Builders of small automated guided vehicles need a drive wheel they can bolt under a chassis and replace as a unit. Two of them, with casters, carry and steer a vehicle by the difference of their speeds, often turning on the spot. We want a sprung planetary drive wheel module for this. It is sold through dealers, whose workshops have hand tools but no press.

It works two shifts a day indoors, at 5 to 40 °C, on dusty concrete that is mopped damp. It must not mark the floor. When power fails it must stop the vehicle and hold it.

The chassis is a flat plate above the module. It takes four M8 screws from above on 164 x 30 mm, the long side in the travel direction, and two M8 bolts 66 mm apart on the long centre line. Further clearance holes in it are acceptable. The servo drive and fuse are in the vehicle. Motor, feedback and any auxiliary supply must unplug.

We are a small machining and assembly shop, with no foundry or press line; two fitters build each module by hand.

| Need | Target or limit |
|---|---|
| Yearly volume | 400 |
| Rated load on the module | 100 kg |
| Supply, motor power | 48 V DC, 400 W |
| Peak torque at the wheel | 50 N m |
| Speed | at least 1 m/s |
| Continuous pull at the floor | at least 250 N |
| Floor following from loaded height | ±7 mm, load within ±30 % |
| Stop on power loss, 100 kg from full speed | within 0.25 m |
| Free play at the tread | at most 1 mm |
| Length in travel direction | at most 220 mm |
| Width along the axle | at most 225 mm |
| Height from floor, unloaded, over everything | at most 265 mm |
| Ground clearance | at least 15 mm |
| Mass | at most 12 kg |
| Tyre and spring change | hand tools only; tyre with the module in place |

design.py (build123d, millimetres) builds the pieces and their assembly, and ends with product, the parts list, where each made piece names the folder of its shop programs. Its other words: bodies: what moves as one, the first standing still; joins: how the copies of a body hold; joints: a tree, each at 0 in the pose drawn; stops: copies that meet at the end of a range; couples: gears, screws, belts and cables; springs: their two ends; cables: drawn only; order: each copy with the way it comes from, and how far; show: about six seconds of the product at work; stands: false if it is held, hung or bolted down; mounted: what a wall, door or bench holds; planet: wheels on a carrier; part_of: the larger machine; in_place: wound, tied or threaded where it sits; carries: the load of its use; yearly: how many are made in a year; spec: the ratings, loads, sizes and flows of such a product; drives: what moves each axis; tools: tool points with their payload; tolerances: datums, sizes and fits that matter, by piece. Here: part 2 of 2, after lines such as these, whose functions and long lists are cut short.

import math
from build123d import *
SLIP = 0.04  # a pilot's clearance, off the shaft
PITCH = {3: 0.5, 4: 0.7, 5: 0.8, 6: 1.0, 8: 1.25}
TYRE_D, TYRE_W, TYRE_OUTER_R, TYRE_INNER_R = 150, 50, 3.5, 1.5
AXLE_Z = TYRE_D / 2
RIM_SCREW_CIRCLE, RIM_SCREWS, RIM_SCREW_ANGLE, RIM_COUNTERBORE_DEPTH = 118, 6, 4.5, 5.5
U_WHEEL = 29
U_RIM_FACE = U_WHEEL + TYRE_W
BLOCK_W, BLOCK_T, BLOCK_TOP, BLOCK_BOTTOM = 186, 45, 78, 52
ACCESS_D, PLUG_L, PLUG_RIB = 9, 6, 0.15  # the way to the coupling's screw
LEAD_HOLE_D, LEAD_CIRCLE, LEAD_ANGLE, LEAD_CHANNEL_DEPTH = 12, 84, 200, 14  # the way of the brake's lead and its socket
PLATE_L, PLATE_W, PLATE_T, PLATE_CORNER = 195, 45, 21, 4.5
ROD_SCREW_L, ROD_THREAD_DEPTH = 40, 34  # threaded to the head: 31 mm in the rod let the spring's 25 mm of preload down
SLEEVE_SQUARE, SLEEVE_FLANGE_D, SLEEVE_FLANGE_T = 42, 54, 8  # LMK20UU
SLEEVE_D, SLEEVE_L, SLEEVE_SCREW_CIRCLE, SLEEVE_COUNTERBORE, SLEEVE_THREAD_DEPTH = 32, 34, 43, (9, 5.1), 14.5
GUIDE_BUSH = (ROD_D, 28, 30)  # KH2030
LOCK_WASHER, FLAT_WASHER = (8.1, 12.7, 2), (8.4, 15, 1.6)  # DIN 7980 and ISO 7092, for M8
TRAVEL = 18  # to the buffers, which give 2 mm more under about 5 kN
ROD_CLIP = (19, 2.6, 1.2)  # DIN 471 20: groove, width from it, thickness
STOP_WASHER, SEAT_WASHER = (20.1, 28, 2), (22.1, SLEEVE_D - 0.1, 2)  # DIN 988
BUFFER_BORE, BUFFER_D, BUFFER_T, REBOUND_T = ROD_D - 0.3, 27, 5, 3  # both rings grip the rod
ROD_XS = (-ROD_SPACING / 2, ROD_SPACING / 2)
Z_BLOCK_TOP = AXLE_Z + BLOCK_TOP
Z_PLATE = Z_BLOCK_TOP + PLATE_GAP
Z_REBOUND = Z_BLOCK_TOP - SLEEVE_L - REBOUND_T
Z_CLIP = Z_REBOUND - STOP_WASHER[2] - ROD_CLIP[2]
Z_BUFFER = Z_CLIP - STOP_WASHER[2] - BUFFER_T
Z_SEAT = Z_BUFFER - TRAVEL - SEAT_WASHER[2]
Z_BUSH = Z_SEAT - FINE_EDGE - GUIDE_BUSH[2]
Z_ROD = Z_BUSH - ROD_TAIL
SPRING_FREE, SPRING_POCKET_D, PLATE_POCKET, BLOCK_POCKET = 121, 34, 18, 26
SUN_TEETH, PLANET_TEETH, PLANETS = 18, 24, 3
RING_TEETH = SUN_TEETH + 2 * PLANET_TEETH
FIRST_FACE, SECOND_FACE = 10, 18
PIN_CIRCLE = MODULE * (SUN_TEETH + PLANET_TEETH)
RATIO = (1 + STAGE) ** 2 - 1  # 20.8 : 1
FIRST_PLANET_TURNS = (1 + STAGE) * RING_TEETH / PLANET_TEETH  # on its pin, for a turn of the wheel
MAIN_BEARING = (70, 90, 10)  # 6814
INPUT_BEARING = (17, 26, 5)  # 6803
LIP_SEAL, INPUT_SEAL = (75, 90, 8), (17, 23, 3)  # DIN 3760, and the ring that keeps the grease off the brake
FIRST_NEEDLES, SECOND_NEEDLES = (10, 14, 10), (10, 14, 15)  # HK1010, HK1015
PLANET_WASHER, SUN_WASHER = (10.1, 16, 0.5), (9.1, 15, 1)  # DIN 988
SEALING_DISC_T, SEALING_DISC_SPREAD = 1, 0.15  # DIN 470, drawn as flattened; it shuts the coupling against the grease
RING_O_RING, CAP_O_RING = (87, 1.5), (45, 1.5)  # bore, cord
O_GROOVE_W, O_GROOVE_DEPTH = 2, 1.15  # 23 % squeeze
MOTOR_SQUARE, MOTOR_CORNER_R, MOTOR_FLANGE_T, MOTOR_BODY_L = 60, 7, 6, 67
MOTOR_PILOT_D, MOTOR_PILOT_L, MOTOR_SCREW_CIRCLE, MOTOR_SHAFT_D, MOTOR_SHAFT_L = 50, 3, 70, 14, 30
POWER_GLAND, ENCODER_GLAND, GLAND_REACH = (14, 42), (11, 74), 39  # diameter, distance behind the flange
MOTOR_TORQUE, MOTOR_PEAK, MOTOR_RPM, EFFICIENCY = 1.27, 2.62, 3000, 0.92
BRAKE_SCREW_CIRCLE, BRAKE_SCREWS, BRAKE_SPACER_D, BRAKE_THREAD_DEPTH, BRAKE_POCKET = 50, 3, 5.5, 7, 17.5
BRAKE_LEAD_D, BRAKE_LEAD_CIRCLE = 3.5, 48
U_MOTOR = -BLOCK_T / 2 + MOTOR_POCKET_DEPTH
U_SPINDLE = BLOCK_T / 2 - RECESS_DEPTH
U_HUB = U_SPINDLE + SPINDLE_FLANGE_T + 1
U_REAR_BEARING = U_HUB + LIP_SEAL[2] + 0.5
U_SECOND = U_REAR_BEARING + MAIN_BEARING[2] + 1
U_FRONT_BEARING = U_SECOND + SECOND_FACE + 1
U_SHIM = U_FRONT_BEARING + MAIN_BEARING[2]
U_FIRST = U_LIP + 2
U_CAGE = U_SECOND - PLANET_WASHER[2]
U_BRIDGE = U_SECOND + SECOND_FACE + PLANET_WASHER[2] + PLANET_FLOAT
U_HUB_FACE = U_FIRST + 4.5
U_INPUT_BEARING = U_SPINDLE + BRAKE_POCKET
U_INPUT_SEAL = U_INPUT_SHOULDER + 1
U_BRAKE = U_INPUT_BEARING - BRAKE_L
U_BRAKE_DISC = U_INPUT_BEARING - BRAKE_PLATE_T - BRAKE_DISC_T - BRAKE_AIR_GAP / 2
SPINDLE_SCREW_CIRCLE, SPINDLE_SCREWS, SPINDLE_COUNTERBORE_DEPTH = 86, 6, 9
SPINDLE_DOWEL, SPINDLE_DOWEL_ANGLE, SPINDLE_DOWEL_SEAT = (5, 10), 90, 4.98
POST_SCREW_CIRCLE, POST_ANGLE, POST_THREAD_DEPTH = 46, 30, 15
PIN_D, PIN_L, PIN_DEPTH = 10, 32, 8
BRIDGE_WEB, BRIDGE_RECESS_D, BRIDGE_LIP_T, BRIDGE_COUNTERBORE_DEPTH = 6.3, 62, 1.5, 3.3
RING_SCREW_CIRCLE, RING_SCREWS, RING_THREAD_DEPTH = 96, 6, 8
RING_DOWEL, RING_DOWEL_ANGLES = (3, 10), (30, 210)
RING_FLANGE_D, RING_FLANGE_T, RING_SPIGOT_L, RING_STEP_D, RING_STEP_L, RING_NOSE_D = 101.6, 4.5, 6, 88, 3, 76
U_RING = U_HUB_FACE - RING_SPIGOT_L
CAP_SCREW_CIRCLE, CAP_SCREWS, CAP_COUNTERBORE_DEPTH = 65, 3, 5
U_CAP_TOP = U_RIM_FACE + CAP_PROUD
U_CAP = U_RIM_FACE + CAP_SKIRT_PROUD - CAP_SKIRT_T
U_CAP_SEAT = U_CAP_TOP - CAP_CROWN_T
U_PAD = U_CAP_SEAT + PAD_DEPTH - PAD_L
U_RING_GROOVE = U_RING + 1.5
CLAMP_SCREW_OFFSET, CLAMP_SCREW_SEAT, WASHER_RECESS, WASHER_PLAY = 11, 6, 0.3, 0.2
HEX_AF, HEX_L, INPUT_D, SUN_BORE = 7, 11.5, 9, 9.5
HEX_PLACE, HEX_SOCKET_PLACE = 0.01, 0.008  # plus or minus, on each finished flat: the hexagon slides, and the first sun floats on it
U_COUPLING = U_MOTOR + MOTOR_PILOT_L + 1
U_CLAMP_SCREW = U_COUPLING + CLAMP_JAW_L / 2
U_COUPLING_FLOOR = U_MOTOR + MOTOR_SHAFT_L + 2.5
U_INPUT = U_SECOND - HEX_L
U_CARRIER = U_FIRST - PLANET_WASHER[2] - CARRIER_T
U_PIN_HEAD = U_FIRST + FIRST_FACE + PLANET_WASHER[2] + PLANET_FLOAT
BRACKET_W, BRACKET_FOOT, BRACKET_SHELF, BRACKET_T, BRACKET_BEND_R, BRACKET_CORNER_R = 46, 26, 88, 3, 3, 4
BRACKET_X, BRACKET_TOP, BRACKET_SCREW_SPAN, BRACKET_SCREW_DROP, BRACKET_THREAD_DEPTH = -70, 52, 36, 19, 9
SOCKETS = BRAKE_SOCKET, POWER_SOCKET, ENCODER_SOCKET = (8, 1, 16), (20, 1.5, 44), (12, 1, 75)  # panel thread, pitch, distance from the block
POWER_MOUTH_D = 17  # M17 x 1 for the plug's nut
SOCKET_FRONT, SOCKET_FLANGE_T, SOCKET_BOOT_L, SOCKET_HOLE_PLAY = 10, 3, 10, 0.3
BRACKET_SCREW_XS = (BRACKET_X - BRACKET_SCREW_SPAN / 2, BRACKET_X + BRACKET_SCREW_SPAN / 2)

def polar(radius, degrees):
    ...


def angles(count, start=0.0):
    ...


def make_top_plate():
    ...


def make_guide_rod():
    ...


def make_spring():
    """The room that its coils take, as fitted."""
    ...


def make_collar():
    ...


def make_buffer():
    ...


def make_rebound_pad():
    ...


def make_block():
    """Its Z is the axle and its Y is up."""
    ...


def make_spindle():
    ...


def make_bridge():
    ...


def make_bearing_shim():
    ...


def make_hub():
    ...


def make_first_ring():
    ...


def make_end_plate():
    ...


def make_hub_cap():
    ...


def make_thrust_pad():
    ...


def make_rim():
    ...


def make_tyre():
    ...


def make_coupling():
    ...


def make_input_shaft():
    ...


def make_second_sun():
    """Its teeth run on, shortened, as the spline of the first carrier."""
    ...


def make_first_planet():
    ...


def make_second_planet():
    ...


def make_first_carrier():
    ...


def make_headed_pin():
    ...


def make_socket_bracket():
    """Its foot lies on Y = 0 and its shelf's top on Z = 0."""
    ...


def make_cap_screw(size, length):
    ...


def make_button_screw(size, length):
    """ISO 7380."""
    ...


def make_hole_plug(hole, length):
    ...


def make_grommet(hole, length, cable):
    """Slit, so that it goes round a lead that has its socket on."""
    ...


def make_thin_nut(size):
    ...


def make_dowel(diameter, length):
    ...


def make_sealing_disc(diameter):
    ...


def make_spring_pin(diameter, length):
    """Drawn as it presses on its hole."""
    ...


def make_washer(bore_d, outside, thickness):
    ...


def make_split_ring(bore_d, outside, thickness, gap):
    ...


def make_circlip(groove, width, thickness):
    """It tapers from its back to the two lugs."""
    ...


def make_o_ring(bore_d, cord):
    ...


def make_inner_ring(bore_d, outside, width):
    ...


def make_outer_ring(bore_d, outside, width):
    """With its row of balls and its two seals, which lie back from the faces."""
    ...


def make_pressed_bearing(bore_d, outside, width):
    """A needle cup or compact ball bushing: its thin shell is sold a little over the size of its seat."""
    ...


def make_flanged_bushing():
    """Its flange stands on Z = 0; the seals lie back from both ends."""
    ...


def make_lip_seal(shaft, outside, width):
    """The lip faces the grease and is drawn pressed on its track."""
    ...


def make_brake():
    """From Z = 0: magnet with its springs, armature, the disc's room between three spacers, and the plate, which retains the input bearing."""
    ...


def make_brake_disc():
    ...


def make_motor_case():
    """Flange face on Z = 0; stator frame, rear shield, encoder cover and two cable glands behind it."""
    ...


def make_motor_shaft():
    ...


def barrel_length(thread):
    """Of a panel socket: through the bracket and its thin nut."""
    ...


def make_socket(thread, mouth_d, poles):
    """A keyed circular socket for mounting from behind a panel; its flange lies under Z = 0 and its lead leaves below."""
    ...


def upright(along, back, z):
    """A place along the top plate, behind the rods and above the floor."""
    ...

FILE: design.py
AXLE = upright(0, 0, AXLE_Z) * Rot(90, 0, 0)
BRACKET = upright(BRACKET_X, BLOCK_T / 2, AXLE_Z + BRACKET_TOP)
FLIP = Rot(180, 0, 0)
PIN_ANGLES = angles(PLANETS, 90)
MESH = Rot(0, 0, 180 / PLANET_TEETH)


def on_axle(station, angle=90.0, circle=0.0):
    """A place at a station, on a circle round the axle; 90 degrees is up."""
    return AXLE * Rot(0, 0, angle) * Pos(circle / 2, 0, station)


if __name__ == "__main__":
    rod, collar, buffer, rebound_pad = make_guide_rod(), make_collar(), make_buffer(), make_rebound_pad()
    guide_sleeve, guide_bush = make_flanged_bushing(), make_pressed_bearing(*GUIDE_BUSH)
    rod_clip, stop_washer, seat_washer = make_circlip(*ROD_CLIP), make_washer(*STOP_WASHER), make_washer(*SEAT_WASHER)
    first_planet, second_planet, headed_pin = make_first_planet(), make_second_planet(), make_headed_pin()
    first_needles, second_needles = make_pressed_bearing(*FIRST_NEEDLES), make_pressed_bearing(*SECOND_NEEDLES)
    main_inner, main_outer = make_inner_ring(*MAIN_BEARING), make_outer_ring(*MAIN_BEARING)
    planet_washer, sun_washer = make_washer(*PLANET_WASHER), make_washer(*SUN_WASHER)
    flat_washer, lock_washer = make_washer(*FLAT_WASHER), make_split_ring(*LOCK_WASHER, 0.5)
    planet_pin, ring_dowel, bridge_screw = make_dowel(PIN_D, PIN_L), make_spring_pin(*RING_DOWEL), make_button_screw(6, 16)
    m3x10, m3x20, m4x10, m5x8, m5x16, m5x20, m6x25, rod_screw = (
        make_cap_screw(*size) for size in ((3, 10), (3, 20), (4, 10), (5, 8), (5, 16), (5, 20), (6, 25), (8, ROD_SCREW_L)))
    z_top, z_sleeve_screw = Z_PLATE + PLATE_T, Z_BLOCK_TOP + SLEEVE_FLANGE_T - SLEEVE_COUNTERBORE[1]
    washer_stations = (U_CAGE, *(u - PLANET_WASHER[2] for u in (U_BRIDGE, U_FIRST, U_PIN_HEAD)))
    assembly = Compound(children=[
        upright(0, 0, Z_PLATE) * make_top_plate(),  # Top plate-1
        *[upright(x, 0, Z_ROD) * rod for x in ROD_XS],  # Guide rod
        *[upright(x, 0, z_top) * flat_washer for x in ROD_XS],  # Flat washer
        *[upright(x, 0, z_top + FLAT_WASHER[2]) * Rot(0, 0, 90) * lock_washer for x in ROD_XS],  # Lock washer
        *[upright(x, 0, z_top + FLAT_WASHER[2] + LOCK_WASHER[2]) * rod_screw for x in ROD_XS],  # Rod screw
        *[upright(x, 0, Z_CLIP) * rod_clip for x in ROD_XS],  # Rod circlip
        *[upright(x, 0, z) * stop_washer for z in (Z_CLIP + ROD_CLIP[2], Z_BUFFER + BUFFER_T) for x in ROD_XS],  # Stop washer
        *[upright(x, 0, Z_REBOUND) * rebound_pad for x in ROD_XS],  # Rebound pad
        *[upright(x, 0, Z_BUFFER) * buffer for x in ROD_XS],  # Buffer
        upright(0, 0, Z_BLOCK_TOP - BLOCK_POCKET) * make_spring(),  # Spring-1
        AXLE * make_block(),  # Block-1
        *[upright(x, 0, Z_BLOCK_TOP) * guide_sleeve for x in ROD_XS],  # Guide sleeve
        *[upright(x, 0, Z_BUSH) * guide_bush for x in ROD_XS],  # Guide bush
        *[upright(x, 0, Z_SEAT) * seat_washer for x in ROD_XS],  # Seat washer
        *[upright(x, 0, z_sleeve_screw) * Pos(polar(SLEEVE_SCREW_CIRCLE / 2, a)) * m5x16 for x in ROD_XS for a in angles(4, 45)],  # Sleeve screw
        *[upright(x, 0, Z_BLOCK_TOP + SLEEVE_FLANGE_T) * collar for x in ROD_XS],  # Collar
        upright(CLAMP_SCREW_OFFSET, -U_CLAMP_SCREW, AXLE_Z - BLOCK_BOTTOM) * FLIP * make_hole_plug(ACCESS_D, PLUG_L),  # Access plug-1
        on_axle(-BLOCK_T / 2, LEAD_ANGLE, LEAD_CIRCLE) * FLIP * make_grommet(LEAD_HOLE_D, PLUG_L, BRAKE_LEAD_D),  # Grommet-1
        on_axle(U_SPINDLE, 0) * make_spindle(),  # Spindle-1
        on_axle(U_SPINDLE - SPINDLE_DOWEL[1] / 2, SPINDLE_DOWEL_ANGLE, SPINDLE_SCREW_CIRCLE) * make_dowel(*SPINDLE_DOWEL),  # Spindle dowel-1
        *[on_axle(SPINDLE_COUNTERBORE_DEPTH - BLOCK_T / 2, a, SPINDLE_SCREW_CIRCLE) * FLIP * m6x25 for a in angles(SPINDLE_SCREWS)],  # Spindle screw
        *[on_axle(U_CAGE - PIN_DEPTH, a, PIN_CIRCLE) * planet_pin for a in PIN_ANGLES],  # Planet pin
        on_axle(U_BRIDGE, 0) * make_bridge(),  # Bridge-1
        on_axle(U_SHIM) * make_bearing_shim(),  # Bearing shim-1
        *[on_axle(U_BRIDGE + BRIDGE_WEB - BRIDGE_COUNTERBORE_DEPTH, a, POST_SCREW_CIRCLE) * bridge_screw for a in angles(PLANETS, POST_ANGLE)],  # Bridge screw
        *[on_axle(u) * main_inner for u in (U_REAR_BEARING, U_FRONT_BEARING)],  # Main bearing inner ring
        *[on_axle(u) * main_outer for u in (U_REAR_BEARING, U_FRONT_BEARING)],  # Main bearing outer ring
        on_axle(U_HUB) * make_lip_seal(*LIP_SEAL),  # Lip seal-1
        on_axle(U_HUB) * make_hub(),  # Hub-1
        on_axle(U_FIRST) * make_first_ring(),  # First ring-1
        on_axle(U_RING) * make_end_plate(),  # End plate-1
        on_axle(U_RING_GROOVE + O_GROOVE_W / 2) * make_o_ring(*RING_O_RING),  # Ring O-ring-1
        *[on_axle(U_HUB_FACE + RING_FLANGE_T - RING_DOWEL[1], 90 + a, RING_SCREW_CIRCLE) * ring_dowel for a in RING_DOWEL_ANGLES],  # Ring dowel
        *[on_axle(U_HUB_FACE + RING_FLANGE_T, a, RING_SCREW_CIRCLE) * m3x10 for a in angles(RING_SCREWS, 90)],  # Ring screw
        on_axle(U_CAP_SEAT - O_GROOVE_DEPTH / 2) * make_o_ring(*CAP_O_RING),  # Cap O-ring-1
        on_axle(U_CAP) * make_hub_cap(),  # Hub cap-1
        on_axle(U_PAD) * make_thrust_pad(),  # Thrust pad-1
        *[on_axle(U_CAP_TOP - CAP_COUNTERBORE_DEPTH, a, CAP_SCREW_CIRCLE) * m5x8 for a in angles(CAP_SCREWS, 90)],  # Cap screw
        on_axle(U_WHEEL) * make_rim(),  # Rim-1
        on_axle(U_WHEEL) * make_tyre(),  # Tyre-1
        *[on_axle(U_RIM_FACE - RIM_COUNTERBORE_DEPTH, a, RIM_SCREW_CIRCLE) * m5x20 for a in angles(RIM_SCREWS, 90 + RIM_SCREW_ANGLE)],  # Rim screw
        *[on_axle(U_SECOND, a, PIN_CIRCLE) * MESH * second_planet for a in PIN_ANGLES],  # Second planet
        *[on_axle(U_SECOND + (SECOND_FACE - SECOND_NEEDLES[2]) / 2, a, PIN_CIRCLE) * second_needles for a in PIN_ANGLES],  # Second needle bearing
        on_axle(U_SECOND) * make_second_sun(),  # Second sun-1
        on_axle(U_CARRIER) * make_first_carrier(),  # First carrier-1
        *[on_axle(U_CARRIER, a, PIN_CIRCLE) * headed_pin for a in PIN_ANGLES],  # Headed pin
        *[on_axle(U_FIRST, a, PIN_CIRCLE) * MESH * first_planet for a in PIN_ANGLES],  # First planet
        *[on_axle(U_FIRST, a, PIN_CIRCLE) * first_needles for a in PIN_ANGLES],  # First needle bearing
        *[on_axle(u, a, PIN_CIRCLE) * planet_washer for u in washer_stations for a in PIN_ANGLES],  # Planet washer
        *[on_axle(u - SUN_WASHER[2]) * sun_washer for u in (U_SECOND, U_FIRST)],  # Sun washer
        on_axle(U_INPUT) * make_input_shaft(),  # Input shaft-1
        on_axle(U_COUPLING, 0) * make_coupling(),  # Coupling-1
        on_axle(U_COUPLING_FLOOR - SEALING_DISC_T) * make_sealing_disc(MOTOR_SHAFT_D),  # Sealing disc-1
        upright(CLAMP_SCREW_OFFSET, -U_CLAMP_SCREW, AXLE_Z - CLAMP_SCREW_SEAT) * FLIP * m5x16,  # Clamp screw-1
        on_axle(U_INPUT_BEARING) * make_inner_ring(*INPUT_BEARING),  # Input bearing inner ring-1
        on_axle(U_INPUT_BEARING) * make_outer_ring(*INPUT_BEARING),  # Input bearing outer ring-1
        on_axle(U_INPUT_SEAL) * make_lip_seal(*INPUT_SEAL),  # Input seal-1
        on_axle(U_BRAKE, POST_ANGLE) * make_brake(),  # Brake-1
        on_axle(U_BRAKE_DISC, 0) * make_brake_disc(),  # Brake disc-1
        *[on_axle(U_BRAKE, a, BRAKE_SCREW_CIRCLE) * FLIP * m3x20 for a in angles(BRAKE_SCREWS, POST_ANGLE)],  # Brake screw
        on_axle(U_MOTOR, 0) * make_motor_case(),  # Servo motor-1
        on_axle(U_MOTOR) * make_motor_shaft(),  # Motor shaft-1
        *[on_axle(U_MOTOR - MOTOR_FLANGE_T, a, MOTOR_SCREW_CIRCLE) * FLIP * m5x16 for a in angles(4, 45)],  # Motor screw
        BRACKET * make_socket_bracket(),  # Socket bracket-1
        *[BRACKET * Pos(x - BRACKET_X, BRACKET_T, -BRACKET_SCREW_DROP) * Rot(-90, 0, 0) * m4x10 for x in BRACKET_SCREW_XS],  # Bracket screw
        BRACKET * Pos(0, POWER_SOCKET[2], -BRACKET_T) * make_socket(POWER_SOCKET[0], POWER_MOUTH_D, 4),  # Power socket-1
        BRACKET * Pos(0, POWER_SOCKET[2], 0) * make_thin_nut(POWER_SOCKET[0]),  # Power socket nut-1
        BRACKET * Pos(0, ENCODER_SOCKET[2], -BRACKET_T) * make_socket(ENCODER_SOCKET[0], ENCODER_SOCKET[0], 8),  # Encoder socket-1
        BRACKET * Pos(0, ENCODER_SOCKET[2], 0) * make_thin_nut(ENCODER_SOCKET[0]),  # Encoder socket nut-1
        BRACKET * Pos(0, BRAKE_SOCKET[2], -BRACKET_T) * make_socket(BRAKE_SOCKET[0], BRAKE_SOCKET[0], 3),  # Brake socket-1
        BRACKET * Pos(0, BRAKE_SOCKET[2], 0) * make_thin_nut(BRAKE_SOCKET[0]),  # Brake socket nut-1
    ])


def copies(name, count, first=1):
    return [f"{name}-{k}" for k in range(first, first + count)]


def made(name, material, finish, **more):
    return {name: {"folder": name.lower().replace(" ", "_"), "material": material, "finish": finish, **more}}


def screw(size):
    return {"bought": size, "finish": "blackened steel"}


def steel_part(name, grams=None, **more):
    return {"bought": name, "material": "steel", "finish": "steel", **({"grams": grams} if grams else {}), **more}


def panel_socket(name, thread, pitch, grams):
    return {"bought": name, "material": "brass", "finish": "nickel", "grams": grams,
            "threads": [{"male": True, "d": thread, "pitch": pitch, "from": [0, 0, 0], "to": [0, 0, barrel_length(thread)]}]}


def point(place):
    return [round(v, 3) for v in place.position]


def turning(name, on, station, angle=90.0, circle=0.0):
    return {"name": name, "type": "hinge", "on": on, "moves": name, "at": point(on_axle(station, angle, circle)), "axis": OUT}


def put(names, way=None, travel=None):
    step = {"put": names if isinstance(names, list) else [names]}
    return {**step, "from": way, "travel": travel} if way else step


def gauged_flats(across_flats, z, start, place):
    return {"features": [{"at": [*(round(v, 3) for v in polar(across_flats / 2, a)), z], "place": place} for a in angles(6, start)]}


def lead(diameter, socket, *way):
    """By the places and headings of its way, and up into the back of its socket."""
    boot = BRACKET * Pos(0, socket[2], -BRACKET_T - SOCKET_FLANGE_T - SOCKET_BOOT_L)
    return {"d": diameter, "finish": "black rubber", "through": [["block", point(place), heading] for place, heading in (*way, (boot, ABOVE))]}


def from_gland(gland):
    return upright(-GLAND_REACH, gland[1] - U_MOTOR, AXLE_Z), [0, 1, 0]


OUT, IN, ABOVE, BELOW = [-1, 0, 0], [1, 0, 0], [0, 0, 1], [0, 0, -1]
ALUMINIUM, GEAR_STEEL, ALLOY_STEEL = "aluminium 6061-T6", "case-hardening steel 16MnCr5", "alloy steel 42CrMo4"
YELLOW = "#cdc80a plastic"
MOTOR = "servo motor 60 mm frame, 48 V 400 W, 1.27 N m at 3000 rpm, with 15-bit absolute encoder"
BRAKE = "slim spring-applied brake 56 x 14, 1.3 N m, released by 24 V 10 W"
MAIN, INPUT = "ball bearing 6814-2RS C3 70x90x10", "ball bearing 6803-2RS 17x26x5"
PLANET_NUMBERS = range(1, PLANETS + 1)
PAYLOAD, PEAK_TORQUE = 100, round(MOTOR_PEAK * RATIO * EFFICIENCY)

product = {
    "name": "Sprung planetary drive wheel module",
    "yearly": 400,
    "part_of": "automated guided vehicle",
    "stands": False,
    "mounted": ["Top plate-1"],
    "pieces": {
        **made("Top plate", ALUMINIUM, "aluminium"),
        **made("Guide rod", "hardened shaft steel", "chrome"),
        **made("Spring", "spring steel", "#dcc814 paint"),  # oil-tempered chrome-silicon wire FDSiCr, 1810 MPa
        **made("Block", ALUMINIUM, "aluminium"),
        **made("Collar", "TPU", YELLOW),  # cast polyurethane
        **made("Buffer", "TPU", YELLOW),  # cast polyurethane of 85 Shore A
        **made("Rebound pad", "TPU", YELLOW),  # cast polyurethane of 85 Shore A
        **made("Spindle", ALLOY_STEEL, "steel"),
        **made("Bridge", ALLOY_STEEL, "steel"),
        **made("Bearing shim", "spring steel", "steel"),
        **made("Hub", ALLOY_STEEL, "blackened steel"),  # both rings stay at the bar's 300 HB: their hollow flanks carry 420 MPa at peak torque
        **made("First ring", ALLOY_STEEL, "steel"),
        **made("End plate", "steel C45", "blackened steel"),
        **made("Hub cap", ALUMINIUM, "#66737c anodised aluminium"),
        **made("Thrust pad", "phosphor bronze", "bronze"),
        **made("Rim", "steel C45", "nickel"),
        **made("Tyre", "TPU", YELLOW),  # cast polyurethane of 85 Shore A
        **made("Second planet", GEAR_STEEL, "steel"),
        **made("Second sun", GEAR_STEEL, "steel"),
        **made("First carrier", ALLOY_STEEL, "steel"),
        **made("Headed pin", "bearing steel 100Cr6", "steel"),
        **made("First planet", GEAR_STEEL, "steel"),
        **made("Input shaft", GEAR_STEEL, "steel"),
        **made("Coupling", ALLOY_STEEL, "steel"),
        **made("Socket bracket", "structural steel S355", "zinc steel"),
        "Servo motor": {"bought": MOTOR, "material": "aluminium", "finish": "black paint", "grams": 1050},
        "Motor shaft": steel_part(MOTOR, 250),
        "Brake": steel_part(BRAKE, 165),
        "Brake disc": {"bought": BRAKE, "material": "bakelite", "finish": "brown plastic", "grams": 5},
        "Guide sleeve": steel_part("flanged linear ball bushing LMK20UU 20x32x42, sealed", 180, finish="nickel"),
        "Guide bush": steel_part("compact linear ball bushing KH2030-PP 20x28x30, sealed", 33),
        "Main bearing inner ring": steel_part(MAIN, 52),
        "Main bearing outer ring": steel_part(MAIN, 82),
        "Input bearing inner ring": steel_part(INPUT, 3),
        "Input bearing outer ring": steel_part(INPUT, 5),
        "First needle bearing": steel_part("drawn cup needle bearing HK1010", 4),
        "Second needle bearing": steel_part("drawn cup needle bearing HK1015", 6),
        "Planet pin": steel_part("hardened and ground dowel pin 10 h6 x 32"),
        "Planet washer": steel_part("hardened shim washer DIN 988 10x16x0.5"),
        "Sun washer": steel_part("hardened shim washer DIN 988 9x15x1"),
        "Stop washer": steel_part("hardened support washer DIN 988 S20x28x2"),
        "Seat washer": steel_part("hardened support washer DIN 988 S22x32x2"),
        "Rod circlip": steel_part("circlip DIN 471 20x1.2", material="spring steel", finish="blackened steel", flexible=True),
        "Sealing disc": steel_part("sealing disc DIN 470 14"),
        "Flat washer": steel_part("washer ISO 7092 M8", finish="blackened steel"),
        "Lock washer": steel_part("spring lock washer DIN 7980 M8", finish="blackened steel"),
        "Lip seal": {"bought": "radial shaft seal 75x90x8 NBR", "material": "rubber NBR", "finish": "black rubber", "grams": 25},
        "Input seal": {"bought": "radial shaft seal G 17x23x3 NBR", "material": "rubber NBR", "finish": "black rubber", "grams": 2},
        "Ring O-ring": {"bought": "ORING 87x1.5", "material": "rubber NBR"},
        "Cap O-ring": {"bought": "ORING 45x1.5", "material": "rubber NBR"},
        "Spindle dowel": {"bought": "ISO2338 5x10"},
        "Ring dowel": steel_part("slotted spring pin ISO 8752 3x10", material="spring steel"),
        "Rod screw": steel_part(
            f"fully threaded socket head cap screw M8x{ROD_SCREW_L}, 8.8", finish="blackened steel",
            threads=[{"male": True, "d": 8, "pitch": PITCH[8], "from": [0, 0, 0], "to": [0, 0, -ROD_SCREW_L]}]),
        "Sleeve screw": screw("ISO4762 M5x16"),
        "Spindle screw": screw("ISO4762 M6x25"),
        "Bridge screw": screw("ISO7380 M6x16"),
        "Brake screw": screw("ISO4762 M3x20"),
        "Ring screw": screw("ISO4762 M3x10"),
        "Cap screw": screw("ISO4762 M5x8"),
        "Rim screw": screw("ISO4762 M5x20"),
        "Clamp screw": screw("ISO4762 M5x16"),
        "Motor screw": screw("ISO4762 M5x16"),
        "Bracket screw": screw("ISO4762 M4x10"),
        "Access plug": {"bought": "ribbed push-in hole plug for 9 mm", "material": "LDPE", "finish": "black plastic"},
        "Grommet": {"bought": "slit push-in cable grommet for 12 mm, cable 3.5 mm", "material": "rubber NBR", "finish": "black rubber"},
        "Power socket": panel_socket("keyed M17 power socket, 3 poles and earth, 26 A, rear mounting, panel thread M20x1.5", *POWER_SOCKET[:2], 45),
        "Encoder socket": panel_socket("A-coded shielded panel socket M12, 8 poles, 2 A, rear mounting", *ENCODER_SOCKET[:2], 16),
        "Brake socket": panel_socket("A-coded panel socket M8, 3 poles, 3 A, rear mounting", *BRAKE_SOCKET[:2], 7),
        "Power socket nut": {"bought": "ISO4035 M20x1.5"},
        "Encoder socket nut": {"bought": "ISO4035 M12x1"},
        "Brake socket nut": {"bought": "ISO4035 M8x1"},
    },
    "tolerances": {
        "Input shaft": gauged_flats(HEX_AF - SLIP, HEX_L / 2, 30, HEX_PLACE),
        "Coupling": gauged_flats(HEX_AF, U_INPUT + HEX_L / 2 - U_COUPLING, 0, HEX_SOCKET_PLACE),
    },
    # The thrust washers are listed with one of their neighbours, though they float and creep round
    "bodies": {
        "plate": ["Top plate-1"],
        "block": [
            "Block-1", "Spring-1", *copies("Guide sleeve", 2), *copies("Guide bush", 2), *copies("Seat washer", 2),
            *copies("Sleeve screw", 8), *copies("Collar", 2), "Access plug-1", "Grommet-1",
            "Spindle-1", "Spindle dowel-1", *copies("Spindle screw", SPINDLE_SCREWS), *copies("Planet pin", PLANETS),
            *copies("Planet washer", 2 * PLANETS), "Bridge-1", "Bearing shim-1", *copies("Bridge screw", PLANETS),
            *copies("Main bearing inner ring", 2), "Input bearing outer ring-1", "Input seal-1", "Brake-1", *copies("Brake screw", BRAKE_SCREWS),
            "Servo motor-1", *copies("Motor screw", 4), "Socket bracket-1", *copies("Bracket screw", 2),
            "Power socket-1", "Power socket nut-1", "Encoder socket-1", "Encoder socket nut-1", "Brake socket-1", "Brake socket nut-1"],
        "wheel": [
            "Hub-1", *copies("Main bearing outer ring", 2), "Lip seal-1", "First ring-1", "End plate-1", "Ring O-ring-1",
            *copies("Ring dowel", 2), *copies("Ring screw", RING_SCREWS), "Cap O-ring-1", "Hub cap-1", "Thrust pad-1",
            *copies("Cap screw", CAP_SCREWS), "Rim-1", "Tyre-1", *copies("Rim screw", RIM_SCREWS)],
        "rotor": [
            "Motor shaft-1", "Coupling-1", "Sealing disc-1", "Clamp screw-1", "Input bearing inner ring-1", "Brake disc-1",
            "Input shaft-1", *copies("Sun washer", 2)],
        "carrier": ["First carrier-1", "Second sun-1", *copies("Headed pin", PLANETS), *copies("Planet washer", 2 * PLANETS, 2 * PLANETS + 1)],
        **{f"first planet {k}": [f"First planet-{k}", f"First needle bearing-{k}"] for k in PLANET_NUMBERS},
        **{f"second planet {k}": [f"Second planet-{k}", f"Second needle bearing-{k}"] for k in PLANET_NUMBERS},
    },
    "joins": [
        ["Tyre-1", "Rim-1", "overmould"],  # cast and cured on the primed rim
        ["Coupling-1", "Motor shaft-1", "clamp"],
        ["Sealing disc-1", "Coupling-1", "press"],  # a dished disc, spread by flattening it
        ["Thrust pad-1", "Hub cap-1", "press"],
        ["Lip seal-1", "Hub-1", "press"],
        ["Input seal-1", "Spindle-1", "press"],
        ["First ring-1", "End plate-1", "press"],
        ["Access plug-1", "Block-1", "press"],
        ["Grommet-1", "Block-1", "press"],
        ["Second sun-1", "First carrier-1", "press"],
        ["Input bearing inner ring-1", "Coupling-1", "press"],
        ["Spindle dowel-1", "Spindle-1", "press"],
        *[[bush, "Block-1", "press"] for bush in copies("Guide bush", 2)],
        *[[seat, "Block-1", "glue"] for seat in copies("Seat washer", 2)],  # set on its step with retaining compound
        *[[f"{ring}-{k}", f"Guide rod-{k}", "press"] for ring in ("Buffer", "Rebound pad") for k in (1, 2)],
        *[[dowel, seat, "press"] for dowel in copies("Ring dowel", 2) for seat in ("Hub-1", "End plate-1")],
        *[[ring, "Hub-1", "press"] for ring in copies("Main bearing outer ring", 2)],
        *[[pin, "Spindle-1", "press"] for pin in copies("Planet pin", PLANETS)],
        *[[pin, "First carrier-1", "press"] for pin in copies("Headed pin", PLANETS)],
        *[[f"{stage} needle bearing-{k}", f"{stage} planet-{k}", "press"] for stage in ("First", "Second") for k in PLANET_NUMBERS],
    ],
    "joints": [
        {"name": "suspension", "type": "slide", "on": "plate", "moves": "block", "at": point(upright(ROD_XS[0], 0, Z_BLOCK_TOP)), "axis": ABOVE, "range": [0, TRAVEL]},
        turning("wheel", "block", U_WHEEL + TYRE_W / 2),
        turning("rotor", "block", U_INPUT_BEARING),
        turning("carrier", "block", U_CARRIER),
        *[turning(f"second planet {k}", "block", U_SECOND + SECOND_FACE / 2, a, PIN_CIRCLE) for k, a in zip(PLANET_NUMBERS, PIN_ANGLES)],
        *[turning(f"first planet {k}", "carrier", U_FIRST + FIRST_FACE / 2, a, PIN_CIRCLE) for k, a in zip(PLANET_NUMBERS, PIN_ANGLES)],
    ],
    "stops": [
        {"joint": "suspension", "at": 0, "between": ["Rebound pad-1", "Guide sleeve-1"]},
        {"joint": "suspension", "at": TRAVEL, "between": ["Buffer-1", "Seat washer-1"]},
    ],
    "couples": [
        *[{"follows": f"second planet {k}", "drive": "wheel", "ratio": RING_TEETH / PLANET_TEETH, "between": [f"Second planet-{k}", "Hub-1"]} for k in PLANET_NUMBERS],
        {"follows": "carrier", "drive": "second planet 1", "ratio": -PLANET_TEETH / SUN_TEETH, "between": ["Second sun-1", "Second planet-1"]},
        *[{"follows": f"first planet {k}", "drive": "wheel", "ratio": FIRST_PLANET_TURNS, "between": [f"First planet-{k}", "First ring-1"], "planet": True} for k in PLANET_NUMBERS],
        {"follows": "rotor", "drive": "first planet 1", "ratio": -RATIO / FIRST_PLANET_TURNS, "between": ["Input shaft-1", "First planet-1"], "planet": True},
    ],
    "springs": [{"copy": "Spring-1", "from": ["plate", [0, 0, Z_PLATE + PLATE_POCKET]], "to": ["block", [0, 0, Z_BLOCK_TOP - BLOCK_POCKET]]}],
    "drives": [{"joint": "wheel", "by": ["Servo motor-1", "Motor shaft-1"], "rated": round(MOTOR_TORQUE * RATIO * EFFICIENCY),
                "peak": PEAK_TORQUE, "speed": round(6 * MOTOR_RPM / RATIO), "brake": True}],
    # Rails. 48 V DC from the vehicle's battery, 10 A rated and 21 A peak, through its 25 A fuse and contactor to the servo
    # drive in the vehicle; from that drive 5 V, 0.2 A for the encoder and 24 V, 0.4 A for the brake.
    # Motor: U, V, W and earth from the drive's power stage, by the 26 A power socket and a lead of 4 x 2.08 mm2 (14 AWG).
    # Encoder: 5 V, 0 V and an RS-485 pair to the drive's feedback input, by the M12 socket and a shielded lead of 0.14 mm2.
    # Brake: 24 V and 0 V from the drive's brake output, by the M8 socket and a lead of 2 x 0.25 mm2; without current it closes.
    # Stop: the vehicle's emergency stop has the drive slow the motor, then opens the contactor and the brake's 24 V.
    # There is no fan or switch on the module. The vehicle's harness takes up the suspension's travel.
    "cables": [
        lead(8, POWER_SOCKET, from_gland(POWER_GLAND)),
        lead(6, ENCODER_SOCKET, from_gland(ENCODER_GLAND)),
        lead(BRAKE_LEAD_D, BRAKE_SOCKET, (on_axle(U_BRAKE, LEAD_ANGLE, BRAKE_LEAD_CIRCLE), IN),
             *[(on_axle(u - BLOCK_T / 2, LEAD_ANGLE, LEAD_CIRCLE), IN) for u in (PLUG_L, -1)],
             (upright(BRACKET_X + BRACKET_W / 3, BLOCK_T / 2 + BRAKE_SOCKET[2], AXLE_Z - 10), [0, 0.8, 0.6])),
    ],
    # Gears and ball bushings are greased for life. Every screw is set with medium threadlocker
    "order": [
        put("Block-1"),
        put(copies("Guide bush", 2), ABOVE, 105),
        put(copies("Seat washer", 2), ABOVE, 75),
        *[step for k in (1, 2) for step in (
            {"group": f"guide {k}", "steps": [
                put(f"Guide rod-{k}"), put(f"Rod circlip-{k}", BELOW, 65),
                put(f"Stop washer-{k + 2}", BELOW, 65), put(f"Buffer-{k}", BELOW, 65),
                put(f"Stop washer-{k}", ABOVE, 115), put(f"Rebound pad-{k}", ABOVE, 115), put(f"Guide sleeve-{k}", ABOVE, 110)]},
            put(f"@guide {k}", ABOVE, 110))],
        put(copies("Sleeve screw", 8), ABOVE, 20),
        put(copies("Collar", 2), ABOVE, 70),
        put("Spring-1", ABOVE, 30),
        put("Top plate-1", ABOVE, 40),  # it lies on the free spring, and the rod screws draw it down in turn
        put(copies("Flat washer", 2), ABOVE, 10),
        put(copies("Lock washer", 2), ABOVE, 10),
        put(copies("Rod screw", 2), ABOVE, 45),  # to 28 N m, against a pin spanner in the rod's lower end

        {"group": "reducer", "steps": [
            put("Spindle-1"),
            put("Input seal-1", IN, 30),
            {"group": "coupling", "steps": [
                put("Coupling-1"), put("Sealing disc-1", IN, 30), put("Clamp screw-1", BELOW, 25),  # left slack
                put(["Brake-1", "Brake disc-1"], OUT, 30),  # closed, it keeps the clamp screw facing the block's access hole
                put(["Input bearing inner ring-1", "Input bearing outer ring-1"], OUT, 15)]},
            put("@coupling", IN, 40),
            put(copies("Brake screw", BRAKE_SCREWS), IN, 30),
            put("Spindle dowel-1", IN, 15),
            put(copies("Planet pin", PLANETS), OUT, 35),
            put(copies("Planet washer", PLANETS), OUT, 30),
            put("Sun washer-1", OUT, 30),
            {"group": "hub", "steps": [
                put("Hub-1"),
                put(["Main bearing inner ring-1", "Main bearing outer ring-1"], IN, 25),
                put("Lip seal-1", IN, 15),
                put(["Main bearing inner ring-2", "Main bearing outer ring-2"], OUT, 25),
                put(copies("Ring dowel", 2), OUT, 12)]},
            put("@hub", OUT, 50),
            *[step for k in PLANET_NUMBERS for step in (
                {"group": f"second planet {k}", "steps": [put(f"Second planet-{k}"), put(f"Second needle bearing-{k}", OUT, 20)]},
                put(f"@second planet {k}", OUT, 40))],
            put(copies("Planet washer", PLANETS, PLANETS + 1), OUT, 25),
            {"group": "bridge", "steps": [put("Bridge-1"), put("Bearing shim-1", IN, 15)]},
            put("@bridge", OUT, 25),
            put(copies("Bridge screw", PLANETS), OUT, 30),
            {"group": "first stage", "steps": [
                put("First carrier-1"),
                put("Second sun-1", IN, 10),
                *[step for k in PLANET_NUMBERS for step in (
                    {"group": f"first planet {k}", "steps": [
                        put(f"First planet-{k}"), put(f"First needle bearing-{k}", OUT, 15),
                        put(f"Planet washer-{3 * PLANETS + k}", OUT, 5), put(f"Headed pin-{k}", OUT, 20),
                        put(f"Planet washer-{2 * PLANETS + k}", IN, 10)]},
                    put(f"@first planet {k}", OUT, 12))]]},
            put("@first stage", OUT, 45),
            {"group": "first sun", "steps": [put("Input shaft-1"), put("Sun washer-2", IN, 50)]},
            put("@first sun", OUT, 65),
            {"group": "ring", "steps": [
                put("End plate-1"), put("First ring-1", IN, 15), put("Ring O-ring-1", IN, 8), put("Cap O-ring-1", OUT, 8)]},
            put("@ring", OUT, 25),
            put(copies("Ring screw", RING_SCREWS), OUT, 25),
            {"group": "cap", "steps": [put("Hub cap-1"), put("Thrust pad-1", IN, 15)]},
            put("@cap", OUT, 20),
            put(copies("Cap screw", CAP_SCREWS), OUT, 15)]},
        put("@reducer", OUT, 40),  # the brake's lead and socket go ahead through their hole
        put(copies("Spindle screw", SPINDLE_SCREWS), IN, 45),
        put("Grommet-1", IN, 12),
        put(["Servo motor-1", "Motor shaft-1"], IN, 50),
        put(copies("Motor screw", 4), IN, 90),
        put("Access plug-1", BELOW, 15),  # once a key has tightened the clamp screw through its hole
        {"group": "sockets", "steps": [
            put("Socket bracket-1"),  # loose, so that it comes to the ends of the leads
            put(["Brake socket-1", "Power socket-1", "Encoder socket-1"], BELOW, 30),
            put(["Brake socket nut-1", "Power socket nut-1", "Encoder socket nut-1"], ABOVE, 25)]},
        put("@sockets", ABOVE, 10),
        put(copies("Bracket screw", 2), IN, 15),
        {"group": "wheel", "steps": [put("Rim-1"), {"put": ["Tyre-1"], "in_place": "poured"}]},
        put("@wheel", OUT, 70),
        put(copies("Rim screw", RIM_SCREWS), OUT, 30),
    ],
    "show": [
        {"move": {"wheel": 180, "suspension": 8}, "seconds": 1.5},
        {"move": {"wheel": 360, "suspension": TRAVEL}, "seconds": 1, "steady": True},
        {"move": {"wheel": 540, "suspension": 3}, "seconds": 1, "steady": True},
        {"move": {"wheel": 720, "suspension": 8}, "seconds": 1, "steady": True},
        {"move": {"wheel": 360, "suspension": 0}, "seconds": 2},
    ],
    "tools": [{"on": "Top plate-1", "at": [0, 0, Z_PLATE + PLATE_T], "payload_kg": PAYLOAD}],
    "carries": [{"on": ["Tyre-1"], "newtons": round(9.81 * PAYLOAD), "way": ABOVE}],
    "spec": {"grams": 9700, "volts": 48, "watts": 400, "loads": [
        {"joint": "wheel", "newton_metres": PEAK_TORQUE},
        {"on": "Tyre-1", "newtons": round(1000 * PEAK_TORQUE / AXLE_Z), "way": [0, 1, 0], "at": [-U_WHEEL - TYRE_W / 2, 0, 0]}]},
}
